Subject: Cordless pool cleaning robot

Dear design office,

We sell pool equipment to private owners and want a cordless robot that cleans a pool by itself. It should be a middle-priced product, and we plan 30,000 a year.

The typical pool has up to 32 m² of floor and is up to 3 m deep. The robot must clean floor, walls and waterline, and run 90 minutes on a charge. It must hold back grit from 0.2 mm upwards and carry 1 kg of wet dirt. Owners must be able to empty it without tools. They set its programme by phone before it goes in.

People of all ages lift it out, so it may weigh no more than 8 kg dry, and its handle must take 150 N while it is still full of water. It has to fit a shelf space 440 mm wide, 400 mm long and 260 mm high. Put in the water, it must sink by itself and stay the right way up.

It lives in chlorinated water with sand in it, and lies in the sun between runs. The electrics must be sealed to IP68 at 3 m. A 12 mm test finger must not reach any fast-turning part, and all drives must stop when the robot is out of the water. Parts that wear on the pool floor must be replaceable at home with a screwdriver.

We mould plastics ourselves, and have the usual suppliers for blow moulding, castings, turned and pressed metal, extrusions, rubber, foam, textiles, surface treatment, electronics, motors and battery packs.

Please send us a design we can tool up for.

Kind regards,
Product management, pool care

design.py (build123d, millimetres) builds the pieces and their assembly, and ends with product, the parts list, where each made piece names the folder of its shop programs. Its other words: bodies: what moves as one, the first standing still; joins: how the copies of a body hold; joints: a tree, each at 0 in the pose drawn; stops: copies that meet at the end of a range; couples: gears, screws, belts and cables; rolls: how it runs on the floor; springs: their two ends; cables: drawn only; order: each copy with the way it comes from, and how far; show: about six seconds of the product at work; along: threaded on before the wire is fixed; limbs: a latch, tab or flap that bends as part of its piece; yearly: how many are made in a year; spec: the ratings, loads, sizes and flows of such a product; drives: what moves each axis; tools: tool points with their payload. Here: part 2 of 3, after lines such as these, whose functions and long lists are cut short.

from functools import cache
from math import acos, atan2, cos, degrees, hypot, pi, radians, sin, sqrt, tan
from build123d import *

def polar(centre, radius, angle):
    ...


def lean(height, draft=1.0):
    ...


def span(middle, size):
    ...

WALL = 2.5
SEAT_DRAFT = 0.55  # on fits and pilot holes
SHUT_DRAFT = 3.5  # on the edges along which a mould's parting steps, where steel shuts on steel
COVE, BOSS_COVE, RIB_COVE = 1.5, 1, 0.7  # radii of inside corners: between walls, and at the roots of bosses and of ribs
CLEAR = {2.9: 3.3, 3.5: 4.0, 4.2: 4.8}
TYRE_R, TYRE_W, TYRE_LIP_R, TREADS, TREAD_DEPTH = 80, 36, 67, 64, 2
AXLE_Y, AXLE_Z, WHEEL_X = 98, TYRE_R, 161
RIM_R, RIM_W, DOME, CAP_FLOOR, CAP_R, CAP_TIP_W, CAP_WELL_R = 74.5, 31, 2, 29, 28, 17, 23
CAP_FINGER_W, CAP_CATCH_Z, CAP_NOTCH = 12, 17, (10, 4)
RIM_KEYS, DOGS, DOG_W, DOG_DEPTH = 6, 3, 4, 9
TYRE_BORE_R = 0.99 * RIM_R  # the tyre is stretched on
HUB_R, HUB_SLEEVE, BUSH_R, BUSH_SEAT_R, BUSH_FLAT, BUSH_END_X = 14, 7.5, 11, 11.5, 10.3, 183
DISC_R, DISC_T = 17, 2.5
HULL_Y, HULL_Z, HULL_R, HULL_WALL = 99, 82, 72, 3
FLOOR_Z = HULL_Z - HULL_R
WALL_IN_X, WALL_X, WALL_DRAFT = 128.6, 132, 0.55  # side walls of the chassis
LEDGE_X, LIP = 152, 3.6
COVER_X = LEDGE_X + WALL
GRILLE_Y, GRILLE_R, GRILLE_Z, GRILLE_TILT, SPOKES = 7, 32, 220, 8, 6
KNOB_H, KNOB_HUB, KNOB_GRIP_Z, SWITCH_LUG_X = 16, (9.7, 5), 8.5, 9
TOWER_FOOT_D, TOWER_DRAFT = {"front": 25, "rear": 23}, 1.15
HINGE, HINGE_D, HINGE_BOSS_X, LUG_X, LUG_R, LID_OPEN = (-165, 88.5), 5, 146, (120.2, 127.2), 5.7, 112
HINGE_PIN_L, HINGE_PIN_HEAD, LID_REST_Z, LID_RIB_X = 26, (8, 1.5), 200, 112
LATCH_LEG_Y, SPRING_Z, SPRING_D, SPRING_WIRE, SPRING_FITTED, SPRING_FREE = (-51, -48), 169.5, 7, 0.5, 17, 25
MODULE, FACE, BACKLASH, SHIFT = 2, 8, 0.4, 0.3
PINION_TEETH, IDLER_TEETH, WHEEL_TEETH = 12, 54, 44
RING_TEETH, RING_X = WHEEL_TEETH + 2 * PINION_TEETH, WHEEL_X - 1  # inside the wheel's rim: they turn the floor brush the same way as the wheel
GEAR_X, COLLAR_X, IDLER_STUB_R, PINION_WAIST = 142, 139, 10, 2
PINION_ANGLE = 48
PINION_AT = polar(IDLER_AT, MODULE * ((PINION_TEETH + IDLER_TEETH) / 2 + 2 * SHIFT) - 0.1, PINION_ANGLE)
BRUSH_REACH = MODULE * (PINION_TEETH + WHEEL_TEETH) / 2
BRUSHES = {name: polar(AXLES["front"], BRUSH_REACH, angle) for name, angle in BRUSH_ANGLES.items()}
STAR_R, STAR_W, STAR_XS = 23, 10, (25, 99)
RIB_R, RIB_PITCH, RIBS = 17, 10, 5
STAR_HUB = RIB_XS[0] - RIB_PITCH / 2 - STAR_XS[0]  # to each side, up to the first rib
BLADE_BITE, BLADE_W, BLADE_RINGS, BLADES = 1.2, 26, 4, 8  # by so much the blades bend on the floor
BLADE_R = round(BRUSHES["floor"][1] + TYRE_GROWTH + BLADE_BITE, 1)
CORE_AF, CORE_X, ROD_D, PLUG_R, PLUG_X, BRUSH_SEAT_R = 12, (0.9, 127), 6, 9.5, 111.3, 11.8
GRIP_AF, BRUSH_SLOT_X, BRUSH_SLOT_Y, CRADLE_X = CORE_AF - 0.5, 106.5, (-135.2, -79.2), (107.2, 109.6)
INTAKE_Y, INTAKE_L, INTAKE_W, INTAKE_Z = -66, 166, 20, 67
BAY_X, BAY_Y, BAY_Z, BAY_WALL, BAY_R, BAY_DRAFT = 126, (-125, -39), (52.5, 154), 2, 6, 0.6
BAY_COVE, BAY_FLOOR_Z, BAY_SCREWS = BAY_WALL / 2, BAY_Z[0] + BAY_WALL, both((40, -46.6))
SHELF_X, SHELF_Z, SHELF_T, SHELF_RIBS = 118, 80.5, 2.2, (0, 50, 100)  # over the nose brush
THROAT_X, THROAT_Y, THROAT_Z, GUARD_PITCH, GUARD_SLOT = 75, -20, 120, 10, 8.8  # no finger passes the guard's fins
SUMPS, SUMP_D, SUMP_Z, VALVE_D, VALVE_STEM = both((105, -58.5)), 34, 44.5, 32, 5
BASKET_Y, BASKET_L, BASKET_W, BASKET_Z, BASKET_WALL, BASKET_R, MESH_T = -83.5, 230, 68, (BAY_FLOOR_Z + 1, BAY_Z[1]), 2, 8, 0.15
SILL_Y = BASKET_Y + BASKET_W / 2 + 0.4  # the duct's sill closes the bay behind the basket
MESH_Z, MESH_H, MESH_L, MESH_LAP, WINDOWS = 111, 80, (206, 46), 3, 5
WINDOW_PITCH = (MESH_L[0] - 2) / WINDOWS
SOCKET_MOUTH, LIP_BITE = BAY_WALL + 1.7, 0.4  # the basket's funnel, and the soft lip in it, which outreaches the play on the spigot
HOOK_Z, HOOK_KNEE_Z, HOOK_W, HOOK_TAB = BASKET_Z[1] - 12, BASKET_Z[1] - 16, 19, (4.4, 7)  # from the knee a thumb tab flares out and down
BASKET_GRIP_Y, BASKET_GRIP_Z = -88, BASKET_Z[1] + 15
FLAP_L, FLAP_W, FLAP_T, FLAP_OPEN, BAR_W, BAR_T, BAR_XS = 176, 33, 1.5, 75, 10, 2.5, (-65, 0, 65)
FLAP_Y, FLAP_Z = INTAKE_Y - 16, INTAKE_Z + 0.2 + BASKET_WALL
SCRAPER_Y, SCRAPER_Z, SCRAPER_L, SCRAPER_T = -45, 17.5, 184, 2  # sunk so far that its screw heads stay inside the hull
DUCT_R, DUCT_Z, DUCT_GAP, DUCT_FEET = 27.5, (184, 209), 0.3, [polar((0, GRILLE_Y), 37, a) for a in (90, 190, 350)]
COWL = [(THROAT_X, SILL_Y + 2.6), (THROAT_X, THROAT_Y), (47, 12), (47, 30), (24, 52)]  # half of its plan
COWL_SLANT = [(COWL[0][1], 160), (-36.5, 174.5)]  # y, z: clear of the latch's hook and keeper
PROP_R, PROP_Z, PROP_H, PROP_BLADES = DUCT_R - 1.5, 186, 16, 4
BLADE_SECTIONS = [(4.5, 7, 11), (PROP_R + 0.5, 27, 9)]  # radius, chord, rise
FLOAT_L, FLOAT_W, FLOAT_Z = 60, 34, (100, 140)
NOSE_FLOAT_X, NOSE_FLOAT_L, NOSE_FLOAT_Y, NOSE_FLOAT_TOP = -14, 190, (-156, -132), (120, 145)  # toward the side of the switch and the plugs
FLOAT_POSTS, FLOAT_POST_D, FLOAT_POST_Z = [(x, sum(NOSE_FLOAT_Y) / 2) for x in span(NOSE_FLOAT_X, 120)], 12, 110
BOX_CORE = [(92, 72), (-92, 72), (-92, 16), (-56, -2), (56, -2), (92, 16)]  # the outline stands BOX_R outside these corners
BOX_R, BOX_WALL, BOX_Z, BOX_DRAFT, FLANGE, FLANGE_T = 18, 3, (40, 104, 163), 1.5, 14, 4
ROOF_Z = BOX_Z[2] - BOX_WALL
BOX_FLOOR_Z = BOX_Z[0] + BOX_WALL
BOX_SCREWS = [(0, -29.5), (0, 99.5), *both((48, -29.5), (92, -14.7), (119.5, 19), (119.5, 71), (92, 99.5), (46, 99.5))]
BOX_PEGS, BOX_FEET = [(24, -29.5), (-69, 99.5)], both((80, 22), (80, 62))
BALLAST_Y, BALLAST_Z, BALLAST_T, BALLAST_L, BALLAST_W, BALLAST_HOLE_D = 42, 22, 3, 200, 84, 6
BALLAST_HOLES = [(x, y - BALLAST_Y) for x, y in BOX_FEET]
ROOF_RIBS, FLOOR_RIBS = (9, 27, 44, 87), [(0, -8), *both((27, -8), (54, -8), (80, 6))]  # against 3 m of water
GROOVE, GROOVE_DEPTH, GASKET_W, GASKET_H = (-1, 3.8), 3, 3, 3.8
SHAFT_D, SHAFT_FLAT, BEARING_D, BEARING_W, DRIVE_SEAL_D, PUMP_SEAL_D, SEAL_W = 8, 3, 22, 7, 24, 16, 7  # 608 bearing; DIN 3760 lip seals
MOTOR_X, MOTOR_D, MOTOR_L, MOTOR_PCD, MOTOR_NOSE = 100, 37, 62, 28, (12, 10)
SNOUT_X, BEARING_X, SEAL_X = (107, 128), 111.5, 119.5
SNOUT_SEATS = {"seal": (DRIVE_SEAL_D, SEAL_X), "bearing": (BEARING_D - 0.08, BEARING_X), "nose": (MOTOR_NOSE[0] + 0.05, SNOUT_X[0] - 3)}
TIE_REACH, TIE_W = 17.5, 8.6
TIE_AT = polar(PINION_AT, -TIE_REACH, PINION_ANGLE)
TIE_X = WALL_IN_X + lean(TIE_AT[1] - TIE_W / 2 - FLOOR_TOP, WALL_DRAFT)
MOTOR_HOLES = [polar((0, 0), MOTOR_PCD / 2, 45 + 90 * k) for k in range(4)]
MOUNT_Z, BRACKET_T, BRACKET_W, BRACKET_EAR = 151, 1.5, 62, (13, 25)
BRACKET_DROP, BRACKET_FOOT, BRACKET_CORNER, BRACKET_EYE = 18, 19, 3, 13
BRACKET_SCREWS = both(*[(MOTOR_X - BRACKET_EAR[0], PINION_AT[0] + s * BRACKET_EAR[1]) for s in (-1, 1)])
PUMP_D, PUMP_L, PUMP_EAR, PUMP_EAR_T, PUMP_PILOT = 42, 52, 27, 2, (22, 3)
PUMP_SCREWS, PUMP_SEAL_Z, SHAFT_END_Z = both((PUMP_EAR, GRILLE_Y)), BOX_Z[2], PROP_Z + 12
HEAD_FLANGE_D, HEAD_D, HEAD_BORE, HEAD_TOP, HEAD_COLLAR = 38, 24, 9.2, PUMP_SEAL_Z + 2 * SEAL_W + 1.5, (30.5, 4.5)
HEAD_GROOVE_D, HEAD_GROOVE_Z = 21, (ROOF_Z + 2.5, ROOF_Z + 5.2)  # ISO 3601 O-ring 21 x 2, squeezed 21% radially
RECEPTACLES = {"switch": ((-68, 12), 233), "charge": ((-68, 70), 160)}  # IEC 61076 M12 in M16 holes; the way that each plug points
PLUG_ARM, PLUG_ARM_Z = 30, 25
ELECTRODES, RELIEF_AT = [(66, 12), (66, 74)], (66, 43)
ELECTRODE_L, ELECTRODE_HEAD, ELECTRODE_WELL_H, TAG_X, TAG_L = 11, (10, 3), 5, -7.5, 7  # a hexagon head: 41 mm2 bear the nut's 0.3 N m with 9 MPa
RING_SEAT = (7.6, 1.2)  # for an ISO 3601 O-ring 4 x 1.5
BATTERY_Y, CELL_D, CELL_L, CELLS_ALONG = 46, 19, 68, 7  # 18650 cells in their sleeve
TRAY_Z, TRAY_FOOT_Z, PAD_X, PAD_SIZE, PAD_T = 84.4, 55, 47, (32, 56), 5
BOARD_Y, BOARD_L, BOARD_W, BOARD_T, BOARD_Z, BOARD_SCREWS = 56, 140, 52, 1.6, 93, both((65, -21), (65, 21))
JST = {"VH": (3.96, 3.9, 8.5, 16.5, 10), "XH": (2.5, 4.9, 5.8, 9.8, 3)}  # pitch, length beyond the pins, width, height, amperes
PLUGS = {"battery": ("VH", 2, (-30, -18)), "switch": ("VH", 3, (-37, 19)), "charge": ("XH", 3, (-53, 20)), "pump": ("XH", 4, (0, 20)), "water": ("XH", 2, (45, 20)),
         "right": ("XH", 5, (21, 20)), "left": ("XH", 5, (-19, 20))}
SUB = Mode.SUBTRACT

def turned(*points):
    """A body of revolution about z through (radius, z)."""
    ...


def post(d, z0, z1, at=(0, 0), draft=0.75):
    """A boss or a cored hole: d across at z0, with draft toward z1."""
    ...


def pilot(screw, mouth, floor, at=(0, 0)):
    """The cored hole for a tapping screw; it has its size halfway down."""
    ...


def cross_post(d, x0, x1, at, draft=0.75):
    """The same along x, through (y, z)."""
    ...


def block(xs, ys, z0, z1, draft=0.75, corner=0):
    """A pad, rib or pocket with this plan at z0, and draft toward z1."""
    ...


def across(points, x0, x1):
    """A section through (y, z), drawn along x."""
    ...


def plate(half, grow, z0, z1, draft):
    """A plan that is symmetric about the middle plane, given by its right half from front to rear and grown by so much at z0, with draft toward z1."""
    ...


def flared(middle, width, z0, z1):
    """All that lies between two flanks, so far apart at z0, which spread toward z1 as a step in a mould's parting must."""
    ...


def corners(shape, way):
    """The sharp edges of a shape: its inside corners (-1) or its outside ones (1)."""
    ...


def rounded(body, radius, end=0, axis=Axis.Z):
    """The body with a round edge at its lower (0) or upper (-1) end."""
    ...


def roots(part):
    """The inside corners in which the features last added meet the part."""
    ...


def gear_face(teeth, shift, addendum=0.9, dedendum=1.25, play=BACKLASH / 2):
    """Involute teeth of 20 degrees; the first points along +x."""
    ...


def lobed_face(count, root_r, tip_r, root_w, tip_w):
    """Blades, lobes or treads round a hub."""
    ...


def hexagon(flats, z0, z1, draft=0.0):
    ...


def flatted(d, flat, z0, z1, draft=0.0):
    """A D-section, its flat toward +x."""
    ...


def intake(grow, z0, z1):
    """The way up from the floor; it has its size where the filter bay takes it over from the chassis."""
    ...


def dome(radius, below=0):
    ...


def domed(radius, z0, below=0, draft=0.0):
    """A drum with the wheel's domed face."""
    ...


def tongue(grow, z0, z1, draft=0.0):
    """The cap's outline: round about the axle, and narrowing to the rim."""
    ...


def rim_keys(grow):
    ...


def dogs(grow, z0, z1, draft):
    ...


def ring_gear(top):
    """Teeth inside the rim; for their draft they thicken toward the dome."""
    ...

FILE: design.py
def make_wheel():
    hub_end, keeper = BUSH_END_X - WHEEL_X - 0.5, RING_X + FACE + 2.9 - WHEEL_X
    with BuildPart() as part:
        add(domed(RIM_R, 0, draft=0.6))
        add(domed(RIM_R - WALL, 0, WALL, 0.6) - tongue(WALL, CAP_FLOOR - WALL, 40, -2), mode=SUB)
        # Hub, spokes, the ring that keeps the floor brush's gear in, the tyre's keys and the teeth
        spoke = block((HUB_R + 1, BRUSH_REACH), span(0, 2), CAP_FLOOR + 1.4, 3, 0.6) - turned((28, 0), (70, 0), (70, keeper + 1), (40, keeper + 1), (28, 3))
        add([*[Rot(Z=30 + 60 * k) * spoke for k in range(6)],
             turned((BRUSH_REACH - 0.9, CAP_FLOOR + 1), (BRUSH_REACH - 0.7, keeper), (BRUSH_REACH + 0.7, keeper), (BRUSH_REACH + 0.9, CAP_FLOOR + 1)),
             post(2 * CAP_WELL_R + 4, CAP_FLOOR - 1, CAP_CATCH_Z) - post(2 * CAP_WELL_R + 0.05, CAP_CATCH_Z, hub_end, draft=0.55),
             post(2 * HUB_R + 5.2, hub_end, -HUB_SLEEVE, draft=0.6)])  # the hub reaches in and fills the hole in the side cover
        fillet(roots(part).filter_by(lambda edge: (edge @ 0.5).Z < hub_end - 0.1 or hypot((edge @ 0.5).X, (edge @ 0.5).Y) > CAP_WELL_R + 1), RIB_COVE)
        add(rim_keys(0))
        add(tongue(0.6, CAP_FLOOR, 40, -2), mode=SUB)
        add(post(2 * CAP_WELL_R + 0.15, CAP_FLOOR, hub_end, draft=0.55), mode=SUB)
        add([post(2 * HUB_R + 0.3, -HUB_SLEEVE, hub_end, draft=SEAT_DRAFT), *dogs(0.1, DOG_DEPTH, -HUB_SLEEVE, -0.6)], mode=SUB)
        add(ring_gear(CAP_FLOOR - 0.2))
    return part.part


def cap_notch():
    """The way in for a blade at the cap's tip, and the room under it."""
    (width, length), start = CAP_NOTCH, TYRE_LIP_R - 2.5
    return [block((start, RIM_R), span(0, width), CAP_FLOOR, 35, -2), block((start - length, RIM_R), span(0, width), CAP_FLOOR, CAP_FLOOR + 1, 2)]


def make_wheel_cap():
    catch = CAP_CATCH_Z
    with BuildPart() as part:
        add(domed(RIM_R, CAP_FLOOR))
        add(tongue(0, CAP_FLOOR, 40, 2), mode=Mode.INTERSECT)
        # Two snap fingers between the wheel's spokes, whose barbs let go at 40 degrees, and a notch under the tip for a blade
        bead = [(-0.15, CAP_FLOOR), (-0.15, catch + 0.15), (0.6, catch - 0.75), (0.6, catch - 1.2), (-0.4, catch - 3.7), (-1.25, catch - 3.7), (-1.45, CAP_FLOOR)]
        add(turned(*[(CAP_WELL_R + r, z) for r, z in bead]) & block(span(0, 60), span(0, CAP_FINGER_W), CAP_FLOOR, catch - 4, 1))
        add(turned((0, CAP_FLOOR), (CAP_WELL_R - 1.45, CAP_FLOOR), (CAP_WELL_R - 3, dome(20, 2.2)), (0, dome(0, 2.2))), mode=SUB)
        add(cap_notch(), mode=SUB)
    return part.part


def make_tyre():
    low, high = -1, TYRE_W - 1
    with BuildPart() as part:
        with BuildSketch(Plane.XZ):
            Polygon((TYRE_BORE_R + 0.3, low), (TYRE_R - 1, low), (TYRE_R, low + 1.5), (TYRE_R, high - 3), (TYRE_R - 3, high), (TYRE_LIP_R + 2.5, high),
                    (TYRE_LIP_R, high - 2.5), (TYRE_LIP_R, dome(TYRE_LIP_R)), (TYRE_BORE_R, dome(TYRE_BORE_R)), align=None)
        revolve(axis=Axis.Z)
        groove = Solid.extrude(Face(Wire.make_polygon([(TYRE_R + r, w, low) for r, w in ((-TREAD_DEPTH, -1.1), (1, -2), (1, 2), (-TREAD_DEPTH, 1.1))])), (0, 0, TYRE_W))
        add([Rot(Z=360 * (k + 0.5) / TREADS) * groove for k in range(TREADS)], mode=SUB)
        add(rim_keys(0.05), mode=SUB)  # closed pockets: their end walls hook behind the rim's keys and keep the tyre on
    return part.part


def make_wheel_bush():
    spigot, flange, end = WALL_X + 0.5 - COLLAR_X, GEAR_X - 0.4 - COLLAR_X, BUSH_END_X - COLLAR_X
    with BuildPart() as part:
        with BuildSketch(Plane.XZ):
            Polygon((0, 0), (BUSH_SEAT_R + 3, 0), (BUSH_SEAT_R + 3, flange), (BUSH_R + 0.4, flange), (BUSH_R, flange + 0.4), (BUSH_R - 0.4, end - 0.6), (BUSH_R - 1, end), (0, end), align=None)
        revolve(axis=Axis.Z)
        add([flatted(2 * BUSH_SEAT_R - 0.1, BUSH_FLAT - 0.05, 0, spigot, SEAT_DRAFT), flatted(10, 3.6, end, end + 1.2)])  # the flats key it to chassis and disc
        add([post(2 * BUSH_R - 4.6, spigot, end - WALL, draft=0.6), post(CLEAR[4.2], end + 2, end - WALL, draft=0)], mode=SUB)
    return part.part


def make_wheel_disc():
    with BuildPart() as part:
        with BuildSketch():
            Circle(DISC_R)
            Circle(CLEAR[4.2] / 2, mode=SUB)
        extrude(amount=DISC_T)
        add(flatted(10.3, 3.75, 0, 1.2), mode=SUB)
    return part.part


def gear_wheel(teeth, shift, hub_r):
    """Toothed rim, web in the middle and six ribs on each face."""
    inside = MODULE * (teeth / 2 - 1.25 + shift) - 2.6
    low, high = span(FACE / 2, WALL)
    with BuildPart() as part:
        extrude(gear_face(teeth, shift), FACE, dir=(0, 0, 1))
        add([post(2 * inside, 0, low, draft=2), post(2 * inside, FACE, high, draft=2)], mode=SUB)
        with PolarLocations(0, 6, 30):
            add([block((hub_r - 1, inside + 1), span(0, 1.6), z0, z1, 2) for z0, z1 in ((low, 0.8), (high, FACE - 0.8))])
    return part.part


def make_wheel_gear():
    start, end = WHEEL_X - GEAR_X, BUSH_END_X - 0.5 - GEAR_X
    with BuildPart() as part:
        add(gear_wheel(WHEEL_TEETH, -SHIFT, HUB_R))
        add(turned((0, 0), (HUB_R, 0), (HUB_R + 0.25, FACE / 2), (HUB_R + 0.1, start), (HUB_R - 0.1, end - 0.8), (HUB_R - 0.7, end), (0, end)))
        fillet(roots(part), RIB_COVE)
        add(dogs(0, start + DOG_DEPTH, FACE / 2, -0.6))
        add(turned((0, 0), (BUSH_R + 0.7, 0), (BUSH_R + 0.17, 0.6), (BUSH_R - 0.23, end), (0, end)), mode=SUB)
    return part.part


def make_idler():
    low, high = -3, COVER_X - 0.5 - GEAR_X
    with BuildPart() as part:
        add(gear_wheel(IDLER_TEETH, SHIFT, IDLER_STUB_R + WALL))
        add([post(2 * IDLER_STUB_R + 5.6, FACE / 2, end) for end in (low, high)])
        fillet(roots(part), RIB_COVE)
        add(post(2 * IDLER_STUB_R + 0.4, low, high, draft=0.55), mode=SUB)
    return part.part


def make_pinion():
    with BuildPart() as part:
        extrude(gear_face(PINION_TEETH, SHIFT), FACE, dir=(0, 0, 1))
        add(turned((6.2, FACE), (6.4, 2), (8.2, 2), (8.4, FACE)), mode=SUB)
        nose = LEDGE_X - 0.7 - GEAR_X  # the cheek shuts it in on its shaft
        add([post(12.6, 0, -4, draft=1), post(12.2, FACE, nose, draft=1)])
        add([flatted(SHAFT_D + 0.05, SHAFT_FLAT + 0.025, end, PINION_WAIST, SEAT_DRAFT) for end in (-4, nose)] + [post(SHAFT_D + 1.4, -4, -3.2, draft=45)], mode=SUB)
    return part.part


def brush_pinion(x, nose):
    """Teeth at that x, on a hollow journal that reaches in through the side wall's bush and takes the core in a hexagon socket with a long lead-in."""
    mouth, floor = PLUG_X - x, CORE_X[1] + 0.3 - x
    with BuildPart() as part:
        extrude(gear_face(PINION_TEETH, SHIFT), FACE, dir=(0, 0, 1))
        add([post(2 * PLUG_R + 2 * lean(x - GEAR_X, 0.55), 0, mouth, draft=0.55), post(2 * PLUG_R, FACE, nose, draft=6)])
        add(rounded(post(15.4, nose, floor + BOSS_COVE + 2), COVE), mode=SUB)
        # The socket runs on past the core's end into a round corner; core and rod stop on the pad in its floor
        socket = rounded(hexagon(CORE_AF + 0.4, mouth, floor + BOSS_COVE, SEAT_DRAFT), BOSS_COVE, -1) - post(ROD_D + 3.6, floor + BOSS_COVE, floor, draft=40)
        add([socket, post(CORE_AF + 4.4, mouth, mouth + 4.6, draft=25)], mode=SUB)
    return part.part


def make_brush_gear():
    return brush_pinion(GEAR_X, LEDGE_X - 0.4 - GEAR_X)


def make_floor_brush_gear():  # it pulls out by hand once the front wheel is off
    with BuildPart() as part:
        add(brush_pinion(RING_X, FACE + 2.5))
        collar = COVER_X + WALL + 0.3 - RING_X  # it stops on the side cover, and keeps sand out of the hole
        add(post(2 * PLUG_R + 3.4, 0, collar) - post(2 * PLUG_R - 1, 0, collar, draft=0))
    return part.part


def make_brush_bush():
    low, high = WALL_IN_X + 0.9 - COLLAR_X, WALL + 0.1
    with BuildPart() as part:
        with BuildSketch(Plane.XZ):
            seat = BRUSH_SEAT_R + 0.04
            Polygon((PLUG_R + 0.02, low), (seat - 0.6, low), (seat - lean(low + 0.8, SEAT_DRAFT), low + 0.8), (seat, 0), (seat + 2, 0), (seat + 2, high), (PLUG_R + 0.6, high), (PLUG_R + 0.14, high - 0.5), align=None)
        revolve(axis=Axis.Z)
    return part.part


# Brushes


def make_brush_core():
    with BuildPart() as part:
        with BuildSketch():
            RegularPolygon(CORE_AF / 2, 6, major_radius=False)
            Circle(ROD_D / 2 + 0.15, mode=SUB)
        extrude(amount=CORE_X[1] - CORE_X[0])
    return part.part


def make_brush_rod():
    with BuildPart() as part:
        Cylinder(ROD_D / 2, 2 * CORE_X[1])
    return part.part


def core_grip(z0, z1):
    """The hexagon by which a soft ring grips the core, with a lead-in at each end."""
    return [hexagon(GRIP_AF, z0, z1), hexagon(CORE_AF + 1.2, z0, z0 + 1.5, 30), hexagon(CORE_AF + 1.2, z1, z1 - 1.5, 30)]


def make_star():
    with BuildPart() as part:
        extrude(lobed_face(8, 10.5, STAR_R - 0.1, 6, 3.6), STAR_W / 2, both=True)
        fillet([e for e in part.edges().filter_by(Axis.Z) if hypot(e.center().X, e.center().Y) > RIB_R], 1.4)
        add([post(2 * PLUG_R, 0, s * STAR_HUB) for s in (1, -1)])  # hubs, by which the rings stop on each other
        add(core_grip(-STAR_HUB, STAR_HUB), mode=SUB)
    return part.part


def make_rib():
    half = RIB_PITCH / 2 - 0.05
    with BuildPart() as part:
        extrude(lobed_face(12, RIB_R - 4.5, RIB_R, 4.4, 3), RIB_PITCH / 4, both=True)
        add([post(2 * PLUG_R, 0, s * half) for s in (1, -1)])
        add(core_grip(-half, half), mode=SUB)
    return part.part


def make_brush_spacer():
    """It parts the nose brush's two cores, and the inner stars stop on it."""
    half = STAR_XS[0] - STAR_HUB - 0.2
    with BuildPart() as part:
        add([post(2 * PLUG_R, 0, s * half) for s in (1, -1)])
        add([post(ROD_D + 0.4, -1, 1, draft=0), *[post(14.8, s * half, s * (CORE_X[0] - 0.1)) for s in (1, -1)]], mode=SUB)
    return part.part


def make_blade_ring():
    with BuildPart() as part:
        extrude(lobed_face(BLADES, 10, BLADE_R, 1.4, 0.8), BLADE_W, dir=(0, 0, 1))
        add(core_grip(0, BLADE_W), mode=SUB)
    return part.part


# Water way


def bay_well(inset, z0, z1):
    size = inset + lean(BAY_Z[1] - z1, BAY_DRAFT)
    well = block((size - BAY_X, BAY_X - size), (BAY_Y[0] + size, BAY_Y[1] - size), z1, z0, BAY_DRAFT, BAY_R - size)
    return rounded(well, BAY_COVE + BAY_WALL - inset)


def trough(xs, ys, top, floor, radius):
    """It is open above and in front, and round at its other edges."""
    body = block(xs, ys, top, floor, BAY_DRAFT)
    return body.fillet(radius, body.edges() - body.faces().sort_by(Axis.Z)[-1].edges() - body.faces().sort_by(Axis.Y)[0].edges())


def bay_throat(inset):
    """It climbs from the bay's rear wall up the front of the sealed box."""
    return trough((inset - THROAT_X, THROAT_X - inset), (BAY_Y[1] - 4 - 2 * inset, THROAT_Y - inset), BOX_Z[2] + BAY_WALL, THROAT_Z + inset, BAY_COVE + BAY_WALL - inset)


def guard_slots():
    """The ways through the throat; the fins between them are the guard."""
    reach, count = THROAT_X - BAY_WALL, int(2 * THROAT_X / GUARD_PITCH)
    slots = [span((k - (count - 1) / 2) * GUARD_PITCH, GUARD_SLOT) for k in range(count)]
    return [trough((max(x0, -reach), min(x1, reach)), (BAY_Y[1] - 8, THROAT_Y - BAY_WALL), BOX_Z[2] + BAY_WALL, THROAT_Z + BAY_WALL, BAY_COVE) for x0, x1 in slots]


def duct_step(gap):
    """Behind it the duct lies on the bay's spout, before it on the sill."""
    low, high, y = BAY_Z[1] - BAY_WALL, BOX_Z[2] + BAY_WALL, THROAT_Y - BAY_WALL - BAY_COVE - 0.2 - gap
    return across([(y - lean(high - low, SHUT_DRAFT), low), (200, low), (200, high), (y, high)], -200, 200)


def duct_seat():
    """What the duct takes of the bay's rim and throat."""
    low, high, y = BAY_Z[1] - BAY_WALL, BOX_Z[2] + BAY_WALL, SILL_Y - 0.3
    return across([(y, low), (THROAT_Y, low), (THROAT_Y, high), (y - lean(high - low, SHUT_DRAFT), high)], -200, 200) - duct_step(0)


def guide_rib(gap, height):
    """It stands on the bay's floor, from the wall at y = 0 across the gap to the basket; its top is a ramp."""
    ramp = across([(-2, 0), (gap, 0), (gap - 0.3, 0.45 * height), (-2, height)], -2, 2)
    return block(span(0, 2), (-1.6, gap + 1), 0, height, 0.55) & ramp


def make_filter_bay():
    """The tub round the basket. Its floor and shelf roof the two brushes, and its spout lies on the sealed box, under the duct."""
    (low, high), (front, rear), roof = BAY_Z, BAY_Y, BOX_Z[2]
    sill, nose = high - BAY_WALL, -HULL_Y - HULL_R + HULL_WALL + 0.4
    with BuildPart() as part:
        add(bay_well(0, low, high))
        add([bay_throat(0), plate([(THROAT_X, THROAT_Y - BAY_WALL - BAY_COVE - 1), *COWL[1:]], 0, roof + BAY_WALL, roof, 0)])
        fillet(roots(part).filter_by(lambda edge: edge.center().Z < sill), BAY_COVE)
        reach, (y, z) = THROAT_X - BAY_WALL - BAY_COVE - 0.5, (THROAT_Y + BAY_COVE - 0.1, roof - BAY_COVE + 0.05)  # the cove under the spout
        add(across([(THROAT_Y - 1, z), (y, z), (y, roof + 1), (THROAT_Y - 1, roof + 1)], -reach, reach) - cross_post(2 * BAY_COVE, -BAY_X, BAY_X, (y, z), 0))
        # Shelf, with the wall's thickening, ribs against the suction and the float's posts
        shelf = across([(nose, SHELF_Z), (nose, SHELF_Z - SHELF_T), (front + 1.5, SHELF_Z - SHELF_T), (front + 1.5, high), (front - 0.1, high), (front - 0.9, SHELF_Z)], -BAY_X, BAY_X)
        add(shelf.fillet(COVE, corners(shelf, -1)) & flared(0, 2 * SHELF_X, SHELF_Z - SHELF_T, high))
        fillet(roots(part).filter_by(Axis.X), BAY_COVE)
        slant = across([(front - 6, SHELF_Z - 1), (front + 1, SHELF_Z - 1), (front + 1, high - 3), (front - 3, high - 3)], -BAY_X, BAY_X)
        add([block(span(x, 2.7), (front - 7, front + 1), SHELF_Z - 1, high, 0.55) & slant for x in {s * x for x in SHELF_RIBS for s in (1, -1)}])
        fillet(roots(part), RIB_COVE)
        add([post(FLOAT_POST_D, SHELF_Z, FLOAT_POST_Z, at) for at in FLOAT_POSTS])
        fillet(roots(part), RIB_COVE)
        add([post(SUMP_D, low + 1, SUMP_Z, at, 1) for at in SUMPS])
        fillet(roots(part), BAY_COVE)
        add([bay_well(BAY_WALL, BAY_FLOOR_Z, high), *guard_slots(), duct_seat()], mode=SUB)
        add([rounded(post(FLOAT_POST_D - 4, SHELF_Z - SHELF_T, FLOAT_POST_Z - 2, at), BAY_COVE, -1) for at in FLOAT_POSTS], mode=SUB)
        # The spigot for the basket's socket, and the ribs that lead the basket onto it
        spigot = intake(BAY_WALL, low, INTAKE_Z)
        add(spigot.chamfer(1, None, spigot.faces().sort_by(Axis.Z)[-1].edges()))
        fillet(roots(part), BAY_COVE)
        wall, foot = BAY_WALL + lean(high - BAY_FLOOR_Z, BAY_DRAFT), lean(high - BASKET_Z[0]) - 0.6
        gaps = BASKET_Y - BASKET_W / 2 - front, rear - BASKET_Y - BASKET_W / 2, BAY_X - BASKET_L / 2
        for s in (1, -1):
            places = [Pos(s * 1.5 * WINDOW_PITCH, front + wall), Pos(s * 1.5 * WINDOW_PITCH, rear - wall) * Rot(Z=180), Pos(s * (BAY_X - wall), BASKET_Y) * Rot(Z=90 * s)]
            add([Pos(Z=BAY_FLOOR_Z) * place * guide_rib(gap - wall + foot, height) for place, gap, height in zip(places, gaps, (40, 40, 50))])
            fillet(roots(part), 0.5)
        # Cradles, in which the floor brush lies while the robot is on its back
        y, z = BRUSHES["floor"]
        notch = cross_post(15.2, -BAY_X, BAY_X, (y, z), 0).fuse(across([(y - 7.6, z), (y + 7.6, z), (y + 9, z - 6), (y - 9, z - 6)], -BAY_X, BAY_X))
        add([block([s * x for x in CRADLE_X], span(y, 25), low + 1, z - 5, 0.55) - notch for s in (1, -1)])
        fillet(roots(part), BAY_COVE)
        # Holes: intake, drains, screws, and in the spout the pump's collar and the duct's posts
        add([intake(0, low, INTAKE_Z), *[post(CLEAR[3.5], low, BAY_FLOOR_Z, at, 0) for at in BAY_SCREWS]], mode=SUB)
        for at in SUMPS:
            add([rounded(post(SUMP_D - 2 * BAY_WALL, BAY_FLOOR_Z, SUMP_Z + BAY_WALL, at, 1), BAY_COVE), post(VALVE_STEM + 0.1, SUMP_Z, low, at, 0),
                 *[post(8.6, SUMP_Z, low, polar(at, 8.9, 45 + 90 * k), 0) for k in range(4)]], mode=SUB)
        add([post(HEAD_COLLAR[0] + 0.6, roof, roof + BAY_WALL, (0, GRILLE_Y), 0), *[post(8.6, roof, roof + BAY_WALL, at, 0) for at in DUCT_FEET]], mode=SUB)
    return part.part


def basket_body(inset, z0, z1):
    inset += lean(BASKET_Z[1] - z1)
    return block(span(0, BASKET_L - 2 * inset), span(BASKET_Y, BASKET_W - 2 * inset), z1, z0, 1, BASKET_R - inset)


def mesh_places():
    """The two long panels and the two short ones lie in the inner face of the basket's wall."""
    inset = BASKET_WALL + lean(BASKET_Z[1] - MESH_Z)
    walls = [(BASKET_W, 0), (BASKET_W, 180), (BASKET_L, 90), (BASKET_L, 270)]
    return [Pos(0, BASKET_Y, MESH_Z) * Rot(Z=turn) * Pos(Y=inset - size / 2) * Rot(X=91) for size, turn in walls]


def mesh(length):
    with BuildPart() as part:
        with BuildSketch():
            RectangleRounded(length, MESH_H, 2)
        extrude(amount=MESH_T)
    return part.part


def make_long_mesh():
    return mesh(MESH_L[0])


def make_short_mesh():
    return mesh(MESH_L[1])


def basket_windows():
    """Two rows; the lid's hooks catch in the upper ones of the ends."""
    lower = MESH_Z - MESH_H / 2 + MESH_LAP, MESH_Z - 2
    long = [block(span((k - (WINDOWS - 1) / 2) * WINDOW_PITCH, WINDOW_PITCH - 5), span(BASKET_Y, BASKET_W + 4), *zs, 0)
            for k in range(WINDOWS) for zs in (lower, (MESH_Z + 2, MESH_Z + MESH_H / 2 - MESH_LAP))]
    return long + [block(span(0, BASKET_L + 4), span(BASKET_Y, MESH_L[1] - 2 * MESH_LAP), *zs, 0) for zs in (lower, (MESH_Z + 2, HOOK_Z))]


def intake_cone(grow, z0, z1, draft):
    """The intake's plan, grown by so much at z0, with any draft toward z1."""
    return block(span(0, INTAKE_L + 2 * grow), span(INTAKE_Y, INTAKE_W + 2 * grow), z0, z1, draft, 3 + grow)


def make_basket():
    low, high = BASKET_Z
    socket = BAY_WALL + 0.3
    with BuildPart() as part:
        add(basket_body(0, low, high))
        chamfer(part.faces().sort_by(Axis.Z)[0].edges(), 0.5)
        add([basket_body(BASKET_WALL, low + BASKET_WALL, high), *basket_windows()], mode=SUB)
        add([mesh_place * panel for mesh_place, panel in zip(mesh_places(), [make_long_mesh()] * 2 + [make_short_mesh()] * 2)], mode=SUB)
        # The chimney that sits over the bay's spigot and carries the flap; its mouth is a funnel
        add([intake(socket + BASKET_WALL, low + 1, FLAP_Z), *[block(span(x, 6), (FLAP_Y - 3, FLAP_Y + 3.2), low + 1, FLAP_Z, corner=2) for x in BAR_XS]])
        funnel = intake_cone(SOCKET_MOUTH, low, low + 3, 30)
        add([intake(socket, low, FLAP_Z - BASKET_WALL), funnel, intake(0, INTAKE_Z - 1, FLAP_Z + 1)], mode=SUB)
        add([pilot(2.9, FLAP_Z, low + 2.5, (x, FLAP_Y)) for x in BAR_XS], mode=SUB)
    return part.part


def make_inlet_lip():
    """It lies in the basket's funnel and thins toward the bay's spigot, which bends it upward."""
    low = BASKET_Z[0]
    with BuildPart() as part:
        add(intake_cone(SOCKET_MOUTH, low, low + 3, 30))
        add([intake(BAY_WALL - LIP_BITE, low - 1, low + 2), intake_cone(1, low + 0.2, low + 4, -60)], mode=SUB)
    return part.part


def at_hook(s, section):
    """A section through (distance from the basket's end, z), as wide as a hook, which tapers from its root."""
    side_view = Face(Wire.make_polygon([(s * (BASKET_L / 2 + x), BASKET_Y - HOOK_W, z) for x, z in section]))
    return Solid.extrude(side_view, (0, 2 * HOOK_W, 0)) & block(span(0, 2 * BASKET_L), span(BASKET_Y, HOOK_W), BASKET_Z[1] + 3, HOOK_Z - 20, SHUT_DRAFT)


def hook_windows():
    top, barb = BASKET_Z[1] + 3, HOOK_Z - 0.2
    return [at_hook(s, [(-1 - lean(top - barb, SHUT_DRAFT), top), (0.5, top), (0.3, barb), (-1, barb)]) for s in (1, -1)]


def make_basket_lid():
    """Its brim shuts the filter bay, and the suction presses it on."""
    z, knee, (out, down) = BASKET_Z[1], HOOK_KNEE_Z, HOOK_TAB
    with BuildPart() as part:
        add(block(span(0, 2 * BAY_X), (BAY_Y[0], SILL_Y + 2), z, z + 2.2, corner=BAY_R))
        add(basket_body(BASKET_WALL + 0.3, z - 4, z) - block(span(0, BASKET_L - 8), span(BASKET_Y, BASKET_W - 8), z - 4, z, 1, 4))
        lip = BAY_Y[0] + BAY_WALL + 0.4  # it props the bay's front wall
        add(across([(lip, z), (lip + 0.1, z - 2), (lip + 1.1, z - 4.5), (lip + 2, z - 4.5), (lip + 2.2, z)], -100, 100))
        add(block(span(0, 100), span(BASKET_GRIP_Y, 20), z + 2, BASKET_GRIP_Z, 3, 6))
        hook = [(0.2, z), (0.2, HOOK_Z - 0.2), (-1, HOOK_Z - 0.2), (-1, HOOK_Z - 0.8), (0.3, knee), (0.3 + out, knee - down), (1.7 + out, knee - down + 1.2), (1.8, knee + 0.8), (2.1, z)]
        add([at_hook(s, hook) for s in (1, -1)])
        vents = [post(1.6, BASKET_GRIP_Z - 3, BASKET_GRIP_Z, (s * 40, BASKET_GRIP_Y), 0) for s in (1, -1)]
        add([block(span(0, 96), span(BASKET_GRIP_Y, 16), z, BASKET_GRIP_Z - 2, 3, 4), *hook_windows(), *vents], mode=SUB)
    return part.part


def make_flap():
    with BuildPart() as part:
        with BuildSketch():
            with Locations((0, (FLAP_W - BAR_W) / 2)):
                RectangleRounded(FLAP_L, FLAP_W, 3)
            with Locations(*[(x, 0) for x in BAR_XS]):
                Circle(CLEAR[2.9] / 2, mode=SUB)
        extrude(amount=FLAP_T)
    return part.part


def make_clamp_bar():
    with BuildPart() as part:
        with BuildSketch():
            RectangleRounded(FLAP_L, BAR_W - 0.6, 3)
            with Locations(*[(x, 0) for x in BAR_XS]):
                Circle(CLEAR[2.9] / 2, mode=SUB)
        extrude(amount=BAR_T)
    return part.part


def make_scraper():
    edge = -BAR_W / 2
    with BuildPart() as part:
        with BuildSketch(Plane.YZ):
            Polygon((-edge, 0), (edge - 2.4, 0), (edge - 1.8, 0.5 - SCRAPER_Z), (edge - 0.6, 0.5 - SCRAPER_Z), (edge, -SCRAPER_T), (-edge, -SCRAPER_T), align=None)
        extrude(amount=SCRAPER_L / 2, both=True)
        add([post(CLEAR[2.9], 0, -SCRAPER_T, (x, 0), 0) for x in BAR_XS], mode=SUB)
    return part.part


def cowl(inset):
    """The room from the bay's throat to the propeller."""
    (y0, z0), (y1, z1) = [(y + inset, z - inset / 3) for y, z in COWL_SLANT]
    slant = across([(y0 - 5, z0 - 5 * (z1 - z0) / (y1 - y0)), (y1, z1), (y1 + 0.3, 200), (y0 - 5, 200)], -BAY_X, BAY_X)
    body = (plate(COWL, -inset, BAY_Z[1] - BAY_WALL, DUCT_Z[0] + BAY_WALL - inset, BAY_DRAFT) - slant).solid()
    return body.fillet(BAY_COVE + BAY_WALL - inset, corners(body, 1) - body.faces().sort_by(Axis.Z)[0].edges())


def make_duct():
    """A cowl that shuts the bay's throat and spout, with the sill behind the basket and the propeller's tube."""
    low, high = DUCT_Z
    sill = BAY_Z[1] - BAY_WALL
    with BuildPart() as part:
        add([cowl(0), block(span(0, 2 * BAY_X), (SILL_Y, BAY_Y[1]), sill, BAY_Z[1], 0)])
        add([cowl(BAY_WALL), duct_step(DUCT_GAP)], mode=SUB)
        with BuildSketch(Plane.XZ.offset(-GRILLE_Y)):
            Polygon((0, low + 1), (DUCT_R + 3.6, low + 1), (DUCT_R + 3.6, low + BAY_WALL), (DUCT_R + 2.3, low + 3.5), (DUCT_R + 2, high - 1.5), (DUCT_R + 1.2, high), (0, high), align=None)
        revolve(axis=Axis((0, GRILLE_Y, 0), (0, 0, 1)))
        add(Pos(Y=GRILLE_Y) * turned((0, low), (DUCT_R + 2.2, low), (DUCT_R + 0.8, low + 1), (DUCT_R + 0.15, low + 3), (DUCT_R - 0.1, high), (0, high)), mode=SUB)
        add([post(CLEAR[3.5], low, low + BAY_WALL, at, 0) for at in DUCT_FEET], mode=SUB)
    return part.part

def blade(down, up):
    """A twisted blade, between two heights over its middle surface."""
    sections = [[(x, s * chord / 2, PROP_H / 2 - s * rise / 2 + h) for s, h in ((-1, down), (1, down), (1, up), (-1, up))] for x, chord, rise in BLADE_SECTIONS]
    return Solid.make_loft([Wire.make_polygon(points) for points in sections], True)


def make_propeller():
    floor = SHAFT_END_Z - PROP_Z
    with BuildPart() as part:
        with PolarLocations(0, PROP_BLADES):
            add(blade(-1.3, 1.3))
        add(post(2 * PROP_R, 0, PROP_H, draft=0), mode=Mode.INTERSECT)
        add([post(14.4, PROP_H / 2, end, draft=1) for end in (0, PROP_H)])
        add([flatted(SHAFT_D + 0.24, SHAFT_FLAT + 0.12, 0, floor, SEAT_DRAFT), post(4.5, 0, PROP_H, draft=0), post(9, PROP_H, floor + WALL, draft=2)], mode=SUB)
    return part.part


def make_tail_float():
    low, high = FLOAT_Z
    with BuildPart() as part:
        add(block(span(0, FLOAT_L), span(0, FLOAT_W), 0, high - low, 0.75, 5))
        fillet(part.faces().sort_by(Axis.Z)[-1].edges(), 3)
        add(post(0.94 * (TOWER_FOOT_D["rear"] - 2 * lean(low - FLOOR_Z, TOWER_DRAFT)), 0, high - low, draft=TOWER_DRAFT), mode=SUB)  # 6% under its tower
    return part.part


def make_nose_float():
    (y0, y1), (z0, z1) = NOSE_FLOAT_Y, NOSE_FLOAT_TOP
    with BuildPart() as part:
        add(block(span(NOSE_FLOAT_X, NOSE_FLOAT_L), NOSE_FLOAT_Y, SHELF_Z, z1, 0.75, 4))
        add(across([(y0, z0), (y1, z1), (y1, z1 + 1), (y0, z1 + 1)], -WALL_X, WALL_X), mode=SUB)
        add(block(span(0, 2 * WALL_X), (y0, y1), z1 - 4, z1, 0), mode=SUB)
        add([post(FLOAT_POST_D - 1, SHELF_Z, FLOAT_POST_Z + 1, at) for at in FLOAT_POSTS], mode=SUB)  # 8% under the posts
    return part.part


def make_ballast():
    with BuildPart() as part:
        with BuildSketch():
            RectangleRounded(BALLAST_L, BALLAST_W, 6)
            with Locations(*BALLAST_HOLES):
                Circle(BALLAST_HOLE_D / 2, mode=SUB)
        extrude(amount=BALLAST_T)
    return part.part


# Sealed box


def box_body(grow, z0, z1, draft=BOX_DRAFT, edge=0):
    """The box's outline, grown by so much at z0 and with draft toward z1, where its edge may be round."""
    plans = []
    for z, radius in ((z0, BOX_R + grow), (z1, BOX_R + grow - lean(z1 - z0, draft))):
        plans.append(Wire.make_polygon([(x, y, z) for x, y in BOX_CORE]).offset_2d(radius))
    body = Solid.make_loft(plans, True) if draft else Solid.extrude(Face(plans[0]), (0, 0, z1 - z0))
    return body.fillet(edge, body.faces().sort_by(Axis.Z)[-(z1 > z0)].edges()) if edge else body


def make_box_base():
    low, split, _ = BOX_Z
    play = 0.4
    half = (CELLS_ALONG * CELL_D / 2 + play, CELL_L / 2 + play)
    with BuildPart() as part:
        add([box_body(FLANGE, split, split - BOX_WALL, 0), box_body(GROOVE[1] + 2, split, split - GROOVE_DEPTH - WALL)])
        add(box_body(0, split, low, edge=9))
        fillet(roots(part), COVE)
        add(box_body(-BOX_WALL, split, BOX_FLOOR_Z, edge=6), mode=SUB)
        add(box_body(GROOVE[1], split, split - GROOVE_DEPTH, 0) - box_body(GROOVE[0], split, split - GROOVE_DEPTH, 0), mode=SUB)
        add([post(CLEAR[3.5], split, split - BOX_WALL, at, 0) for at in BOX_SCREWS + BOX_PEGS], mode=SUB)
        foot = BALLAST_Z + BALLAST_T
        add([*[block(span(x, 2.4), (y + 1.5, 78), low + 1, low - 9, 1) for x, y in FLOOR_RIBS], *[post(9, low + 1, foot, at) for at in BOX_FEET],
             *[post(7.6, BOX_FLOOR_Z - 1, TRAY_FOOT_Z, at) for at in BOX_FEET]])
        fillet(roots(part), RIB_COVE)
        add([pilot(4.2, foot, low, at) for at in BOX_FEET] + [pilot(3.5, TRAY_FOOT_Z, BOX_FLOOR_Z, at) for at in BOX_FEET], mode=SUB)
        # Ribs that locate the battery
        add([*[block((s * half[0], s * (half[0] + 2)), span(BATTERY_Y, 24), BOX_FLOOR_Z - 1, BOX_FLOOR_Z + 12) for s in (1, -1)],
             *[block(span(x, 24), (BATTERY_Y + s * half[1], BATTERY_Y + s * (half[1] + 2)), BOX_FLOOR_Z - 1, BOX_FLOOR_Z + 8) for s in (1, -1) for x in (-48, 48)]])
        fillet(roots(part), play)
    return part.part


def make_gasket():
    with BuildPart() as part:
        inner, outer = GROOVE[0], GROOVE[0] + GASKET_W
        add(box_body(outer, 0, GASKET_H, 0))
        add(box_body(inner, 0, GASKET_H, 0), mode=SUB)
        chamfer(part.edges().group_by(Axis.Z)[-1], 0.7)
    return part.part


def snout_bore(s, stock=0.0):
    """The three seats, with lead-ins for the seal and the bearing, and a relief by which the shoulder touches the bearing's outer ring only. As moulded they have stock and draft."""
    mouths = SNOUT_X[1], SEAL_X, BEARING_X - 1
    seats = [cross_post(d - 2 * stock, s * mouth, s * floor, PINION_AT, SEAT_DRAFT * bool(stock)) for (d, floor), mouth in zip(SNOUT_SEATS.values(), mouths)]
    lead_ins = [cross_post(DRIVE_SEAL_D + 1, s * SNOUT_X[1], s * (SNOUT_X[1] - 1.8), PINION_AT, 25), cross_post(BEARING_D + 0.5, s * SEAL_X, s * (SEAL_X - 1), PINION_AT, 35)]
    return [*seats, *lead_ins, cross_post(17, s * BEARING_X, s * mouths[2], PINION_AT, 2)]


def tie_lug(s):
    """It runs along the bearing housing, on the side toward the idler."""
    return side(s, 0, PINION_AT, PINION_ANGLE + 180) * block((0, TIE_REACH + TIE_W / 2), span(0, TIE_W), *SNOUT_X, 1, TIE_W / 2 - 0.5)


def head_bore():
    """The pump head's O-ring seals in it, whatever the roof's height."""
    r = HEAD_D / 2
    return Pos(Y=GRILLE_Y) * turned((0, ROOF_Z), (r + 0.7, ROOF_Z), (r + 0.1, ROOF_Z + 1.5), (r + 0.04, BOX_Z[2] + HEAD_COLLAR[1]), (0, BOX_Z[2] + HEAD_COLLAR[1]))


def make_box_top(stock=0.0):
    _, split, high = BOX_Z
    pump = (0, GRILLE_Y)
    with BuildPart() as part:
        add(box_body(0, split, high, edge=6))
        add([box_body(FLANGE, split, split + FLANGE_T - 1, 0), *[cross_post(DRIVE_SEAL_D + 6, s * SNOUT_X[0], s * SNOUT_X[1], PINION_AT, 1) for s in (1, -1)], tie_lug(1), tie_lug(-1)])
        fillet(roots(part), COVE)
        for s in (1, -1):  # each lug ends in a pad, whose taper leads it in between the side walls
            add(cross_post(TIE_W - 1, s * SNOUT_X[1], s * TIE_X, TIE_AT, 15))
            add(Plane.YZ * pilot(3.5, s * TIE_X, s * BEARING_X, TIE_AT), mode=SUB)
        add([post(7.4, split + 1, split + 13.5, at) for at in BOX_SCREWS])
        fillet(roots(part), RIB_COVE)
        add([post(CLEAR[3.5] - 0.3, split, split - 2.8, at, 4) for at in BOX_PEGS])
        add(box_body(-BOX_WALL, split, ROOF_Z, edge=3), mode=SUB)
        add([pilot(3.5, split, split + 11.8, at) for at in BOX_SCREWS] + snout_bore(1, stock) + snout_bore(-1, stock), mode=SUB)
        # Under the roof: ribs and the motors' bosses. On it: the pump head's collar and the duct's posts
        inside = box_body(-BOX_WALL / 2, split, ROOF_Z + 1, edge=4.5) - post(HEAD_FLANGE_D + 2, split, high, pump, 1)
        add([block(span(s * x, 2.4), (-30, 100), ROOF_Z + 1, MOUNT_Z + 0.5, 1) & inside for x in ROOF_RIBS for s in (1, -1)])
        fillet(roots(part), RIB_COVE)
        add([post(7.6, ROOF_Z + 1, MOUNT_Z, at) for at in BRACKET_SCREWS + PUMP_SCREWS])
        add([post(HEAD_COLLAR[0], high - 1, high + HEAD_COLLAR[1], pump)] + [post(7.6, high - 1, DUCT_Z[0], at) for at in DUCT_FEET])
        add([pilot(3.5, MOUNT_Z, ROOF_Z, at) for at in BRACKET_SCREWS + PUMP_SCREWS] + [pilot(3.5, DUCT_Z[0], high + 1, at) for at in DUCT_FEET], mode=SUB)
        # Each electrode's well holds its head against turning, and its rim breaks the film of water that stays on the roof
        add([Pos(*at) * (hexagon(ELECTRODE_HEAD[0] + 4.4, high - 1, high + ELECTRODE_WELL_H, 1) - hexagon(ELECTRODE_HEAD[0] + 0.4, high + ELECTRODE_WELL_H, high, 1)) for at in ELECTRODES])
        add([head_bore(), post(12.3, high, ROOF_Z, RELIEF_AT, 0), *[post(16.3, high, ROOF_Z, at, 0) for at, _ in RECEPTACLES.values()]], mode=SUB)
        add([hole for at in ELECTRODES for hole in (post(4.2, high, ROOF_Z, at, 0), post(RING_SEAT[0], high, high - RING_SEAT[1], at, 0))], mode=SUB)
    return part.part


def make_pump_head():
    """It sits on the motor's face, holds the two seals in line with it, and leads its heat through the roof to the water."""
    shoulder, floor, top = ROOF_Z - MOUNT_Z, PUMP_SEAL_Z - MOUNT_Z, HEAD_TOP - MOUNT_Z
    flange, spigot, seat, recess, depth = HEAD_FLANGE_D / 2, HEAD_D / 2, PUMP_SEAL_D / 2 + 0.02, PUMP_PILOT[0] / 2 + 0.1, PUMP_PILOT[1] + 0.3
    with BuildPart() as part:
        with BuildSketch(Plane.XZ) as section:
            Polygon((recess + 0.5, 0), (flange - 0.5, 0), (flange, 0.5), (flange, shoulder - 0.5), (flange - 0.5, shoulder), (spigot, shoulder), (spigot, top - 1.5), (spigot - 0.6, top),
                    (seat + 0.5, top), (seat, top - 1.2), (seat, floor), (HEAD_BORE / 2, floor), (HEAD_BORE / 2, depth), (recess, depth), (recess, 0.5), align=None)
            fillet(section.vertices().sort_by_distance((spigot, shoulder))[0], 0.4)
            with Locations((HEAD_GROOVE_D / 2, HEAD_GROOVE_Z[0] - MOUNT_Z)):
                Rectangle(3, HEAD_GROOVE_Z[1] - HEAD_GROOVE_Z[0], align=(Align.MIN, Align.MIN), mode=SUB)
        revolve(axis=Axis.Z)
    return part.part


def make_bracket():
    """The motor's face lies on z = 0; the foot, along +y, is bent toward the motor. The holes have play: the motor is screwed on in a gauge that sets its height."""
    t, rise = BRACKET_T, MOUNT_Z - PINION_AT[1]
    with BuildPart() as part:
        with BuildSketch(Plane.YZ) as section:
            Polygon((-BRACKET_DROP, 0), (rise - t, 0), (rise - t, -BRACKET_FOOT), (rise, -BRACKET_FOOT), (rise, t), (-BRACKET_DROP, t), align=None)
            fillet(section.vertices().sort_by_distance((rise - t, 0))[0], t)
            fillet(section.vertices().sort_by_distance((rise, t))[0], 2 * t)
        extrude(amount=BRACKET_W / 2, both=True)
        corners = part.edges().filter_by(lambda e: abs(e.length - t) < 1e-3)
        fillet([e for e in corners if min(e.center().Y + BRACKET_DROP, e.center().Z + BRACKET_FOOT) < 1e-3], BRACKET_CORNER)
        add([post(BRACKET_EYE, 0, t, draft=0), *[post(3.4, 0, t, at, 0) for at in MOTOR_HOLES]], mode=SUB)
        add([Plane.XZ * post(CLEAR[3.5], -rise, t - rise, (s * BRACKET_EAR[1], -BRACKET_EAR[0]), 0) for s in (1, -1)], mode=SUB)
    return part.part


def make_tray():
    top = TRAY_Z + WALL
    with BuildPart() as part:
        add(block(span(0, 182), span(BATTERY_Y, CELL_L + 6), TRAY_Z, top, corner=6))
        add([block(span(0, 168), span(BATTERY_Y + s * (CELL_L / 2 + 1.8), 2.2), TRAY_Z, TRAY_Z - 12, 0.6) for s in (1, -1)])  # ribs against the pads' push
        fillet(roots(part).filter_by_position(Axis.Y, *span(BATTERY_Y, CELL_L + 2)), BOSS_COVE)
        add([post(15, TRAY_Z, TRAY_FOOT_Z, at, 1.5) for at in BOX_FEET] + [post(6.4, top, BOARD_Z, (x, BOARD_Y + y)) for x, y in BOARD_SCREWS])
        fillet(roots(part), BOSS_COVE)
        add([rounded(post(10.8, top, TRAY_FOOT_Z + WALL, at, 1.5), BOSS_COVE) for at in BOX_FEET] + [post(CLEAR[3.5], TRAY_FOOT_Z, TRAY_Z, at, 0) for at in BOX_FEET], mode=SUB)
        add([pilot(2.9, BOARD_Z, TRAY_Z, (x, BOARD_Y + y)) for x, y in BOARD_SCREWS], mode=SUB)
    return part.part


def make_pad():
    with BuildPart() as part:
        with BuildSketch():
            RectangleRounded(*PAD_SIZE, 4)
        extrude(amount=PAD_T)
    return part.part


def make_board():
    with BuildPart() as part:
        with BuildSketch():
            Rectangle(BOARD_L, BOARD_W)
            with Locations(*BOARD_SCREWS):
                Circle(1.6, mode=SUB)
            for series, poles, at in (PLUGS["battery"], PLUGS["switch"]):  # JST VH pins
                with Locations(at), GridLocations(JST[series][0], 0, poles, 1):
                    Circle(0.85, mode=SUB)
        extrude(amount=BOARD_T)
    return part.part


def pin_profile(d, length, head):
    """A headed pin, its head on z = 0."""
    return [(0, -length), (d / 2 - 0.4, -length), (d / 2, 0.5 - length), (d / 2, 0), (head[0] / 2, 0), (head[0] / 2, head[1] - 0.5), (head[0] / 2 - 0.5, head[1]), (0, head[1])]


def electrode_profile():
    flats, height = ELECTRODE_HEAD
    return pin_profile(4, ELECTRODE_L, (1.16 * flats, height))


def make_electrode():
    with BuildPart() as part:
        with BuildSketch(Plane.XZ):
            Polygon(*electrode_profile(), align=None)
        revolve(axis=Axis.Z)
        add(hexagon(ELECTRODE_HEAD[0], -ELECTRODE_L, ELECTRODE_HEAD[1]), mode=Mode.INTERSECT)
    return part.part


def make_hinge_pin():
    with BuildPart() as part:
        with BuildSketch(Plane.XZ):
            Polygon(*pin_profile(HINGE_D, HINGE_PIN_L, HINGE_PIN_HEAD), align=None)
        revolve(axis=Axis.Z)
    return part.part


def make_latch_spring():
    return ring(SPRING_D - 2 * SPRING_WIRE, SPRING_D, SPRING_FITTED)


# Bought parts


def ring(bore, outside, length):
    with BuildPart() as part:
        with BuildSketch():
            Circle(outside / 2)
            Circle(bore / 2, mode=SUB)
        extrude(amount=length)
    return part.part


def pan_screw(d, length, head, height, point):
    with BuildPart() as part:
        with BuildSketch(Plane.XZ):
            tip = max(d / 2 - point / 2, 0.1 * d)
            Polygon((0, -length), (tip, -length), (d / 2, point - length), (d / 2, 0), (head / 2, 0), (head / 2, 0.55 * height), (0.33 * head, height), (0, height), align=None)
        revolve(axis=Axis.Z)
        with BuildSketch(Plane.XY.offset(height)):
            Rectangle(0.5 * head, 0.2 * d)
            Rectangle(0.2 * d, 0.5 * head)
        extrude(amount=-0.5 * height, mode=SUB)
    return part.part


def tapping_screw(d, length):
    return pan_screw(d, length, round(1.9 * d, 1), 0.83 * d, 0.8 * d)


def nut(d, flats, height):
    with BuildPart() as part:
        with BuildSketch():
            RegularPolygon(flats / 2, 6, major_radius=False)
            Circle(d / 2, mode=SUB)
        extrude(amount=height)
    return part.part


def make_ring_terminal():
    with BuildPart() as part:
        with BuildSketch():
            Circle(4)
            Rectangle(-TAG_X, 3, align=(Align.MAX, Align.CENTER))
            Circle(2.15, mode=SUB)
        extrude(amount=0.8)
        add(post(3.2, 0, TAG_L, (TAG_X, 0), 0))
    return part.part


def o_ring(bore, cord):
    with BuildPart() as part:
        Torus((bore + cord) / 2, cord / 2)
    return part.part


def lip_seal(outside):
    with BuildPart() as part:
        with BuildSketch(Plane.XZ):
            r, lip = outside / 2 + 0.05, SHAFT_D / 2 - 0.15
            Polygon((lip + 0.6, 0), (r, 0), (r, SEAL_W), (r - 1.2, SEAL_W), (r - 1.2, 1.5), (lip + 1.8, 1.5), (lip + 1.8, 6), (lip + 0.6, 6), (lip, 5), (lip, 4.4), (lip + 0.6, 3), align=None)
        revolve(axis=Axis.Z)
    return part.part


def make_receptacle():
    with BuildPart() as part:
        add([post(16, 0, -10, draft=0), hexagon(20, 0, 3.5), post(12, 0, 14, draft=0)])
    return part.part


def make_relief_valve():
    with BuildPart() as part:
        add([post(12, 0, -10, draft=0), hexagon(17, 0, 4), post(15, 4, 11, draft=3)])
        add([post(6, -10, 2, draft=0), *[post(2, 11, 8, polar((0, 0), 4.5, 60 * k), 0) for k in range(6)]], mode=SUB)
    return part.part


def make_drain_valve():
    """Its skirt lies under the sump's holes, and the bead on its stem over the floor."""
    stem, rim = VALVE_STEM / 2, VALVE_D / 2
    with BuildPart() as part:
        with BuildSketch(Plane.XZ):
            Polygon((0, -2.4), (stem + 1, -2.2), (rim, -0.7), (rim, 0), (stem, 0), (stem, BAY_WALL), (stem + 0.8, BAY_WALL), (stem + 0.8, BAY_WALL + 0.8), (1.5, BAY_WALL + 4), (0, BAY_WALL + 4), align=None)
        revolve(axis=Axis.Z)
    return part.part


def make_angled_plug():
    with BuildPart() as part:
        add(turned((6, 5), (7.25, 5), (7.25, 17), (5.5, 17), (5.5, PLUG_ARM_Z + 4), (4, PLUG_ARM_Z + 5.5), (0, PLUG_ARM_Z + 5.5), (0, 14), (6, 14)))
        add(cross_post(10, 0, PLUG_ARM, (0, PLUG_ARM_Z), 2))
    return part.part


def make_drive_motor():
    r, nose, end = MOTOR_D / 2, MOTOR_NOSE[0] / 2, MOTOR_NOSE[1]
    with BuildPart() as part:
        with BuildSketch(Plane.XZ):
            Polygon((0, -MOTOR_L), (r - 3, -MOTOR_L), (r - 3, 8 - MOTOR_L), (r - 1, 8 - MOTOR_L), (r - 1, -24), (r, -24), (r, -0.8), (r - 0.8, 0), (nose, 0), (nose, end - 0.6),
                    (nose - 0.6, end), (0, end), align=None)
        revolve(axis=Axis.Z)
        add([post(SHAFT_D + 0.06, end, -12, draft=0), *[post(3, 0, -6, at, 0) for at in MOTOR_HOLES]], mode=SUB)
    return part.part


def d_shaft(start, flat, end):
    """The tip's cone and the ramp behind the flat lead the seals' lips on."""
    r = SHAFT_D / 2
    milled = Face(Wire.make_polygon([(x, -r, z) for x, z in ((r + 0.5, flat - 3), (SHAFT_FLAT, flat), (SHAFT_FLAT, end), (r + 0.5, end))]))
    return turned((0, start), (r, start), (r, end - 2), (r - 0.7, end), (0, end)) - Solid.extrude(milled, (0, SHAFT_D, 0))


def make_drive_shaft():
    with BuildPart() as part:
        add(d_shaft(-11.9, GEAR_X - 4 - MOTOR_X, GEAR_X + FACE - MOTOR_X))
    return part.part


def make_pump_motor():
    r = PUMP_D / 2
    with BuildPart() as part:
        with BuildSketch(Plane.XZ):
            Polygon((0, -PUMP_L), (r - 2, -PUMP_L), (r, 2 - PUMP_L), (r, 0), (PUMP_PILOT[0] / 2, 0), (PUMP_PILOT[0] / 2, PUMP_PILOT[1]), (0, PUMP_PILOT[1]), align=None)
        revolve(axis=Axis.Z)
        with BuildSketch():
            SlotCenterToCenter(2 * PUMP_EAR, 12)
            with GridLocations(2 * PUMP_EAR, 0, 2, 1):
                Circle(CLEAR[3.5] / 2, mode=SUB)
        extrude(amount=-PUMP_EAR_T)
        add([post(SHAFT_D + 0.06, 3, 6 - PUMP_L, draft=0), post(22.6, -9, 14 - PUMP_L, draft=0)], mode=SUB)
    return part.part


def make_pump_rotor():
    flat, end = PROP_Z - MOUNT_Z, SHAFT_END_Z - MOUNT_Z
    with BuildPart() as part:
        add([d_shaft(6.1 - PUMP_L, flat, end), post(22, -9.2, 14.2 - PUMP_L, draft=0)])
        add(post(4, end, end - 10, draft=0), mode=SUB)
    return part.part


def make_battery():
    with BuildPart() as part:
        with BuildSketch(Plane.XZ):
            with Locations((0, CELL_D)):
                with GridLocations(CELL_D - 0.1, CELL_D - 0.1, CELLS_ALONG, 2):
                    Circle(CELL_D / 2 + 0.05)
                RectangleRounded(CELLS_ALONG * CELL_D - 4, 2 * CELL_D - 4, 8)
        extrude(amount=CELL_L / 2, both=True)
    return part.part


def plug(name):
    """A header with its keyed plug in it."""
    series, poles, _ = PLUGS[name]
    pitch, ends, width, height, _ = JST[series]
    length = (poles - 1) * pitch + ends
    with BuildPart() as part:
        add(block(span(0, length), span(0, width), 0, 0.7 * height, 0))
        add(block(span(0, length - 1.4), span(0, width - 1.4), 0, height, 0))
    return part.part


def make_switch():
    with BuildPart() as part:
        add(turned((0, -17), (10, -17), (11, -16), (11, 0), (5, 0), (5, 8), (0, 8)))
        add(post(3, 0, 2, (SWITCH_LUG_X, 0), 0))  # against turning
        add(post(6.06, 8, -6, draft=0), mode=SUB)
    return part.part


def make_switch_shaft():
    with BuildPart() as part:
        add([post(6, -5.9, 8.5, draft=0), flatted(6, 1.5, 8.5, 18)])
    return part.part


def make_knob_ring():
    """Its free bore is 9.3; sprung open on the knob's hub, it squeezes that onto the shaft."""
    with BuildPart() as part:
        add(ring(9.6, 10.4, 5))
        add(block((0, 6), span(0, 1.6), 0, 5, 0), mode=SUB)
    return part.part
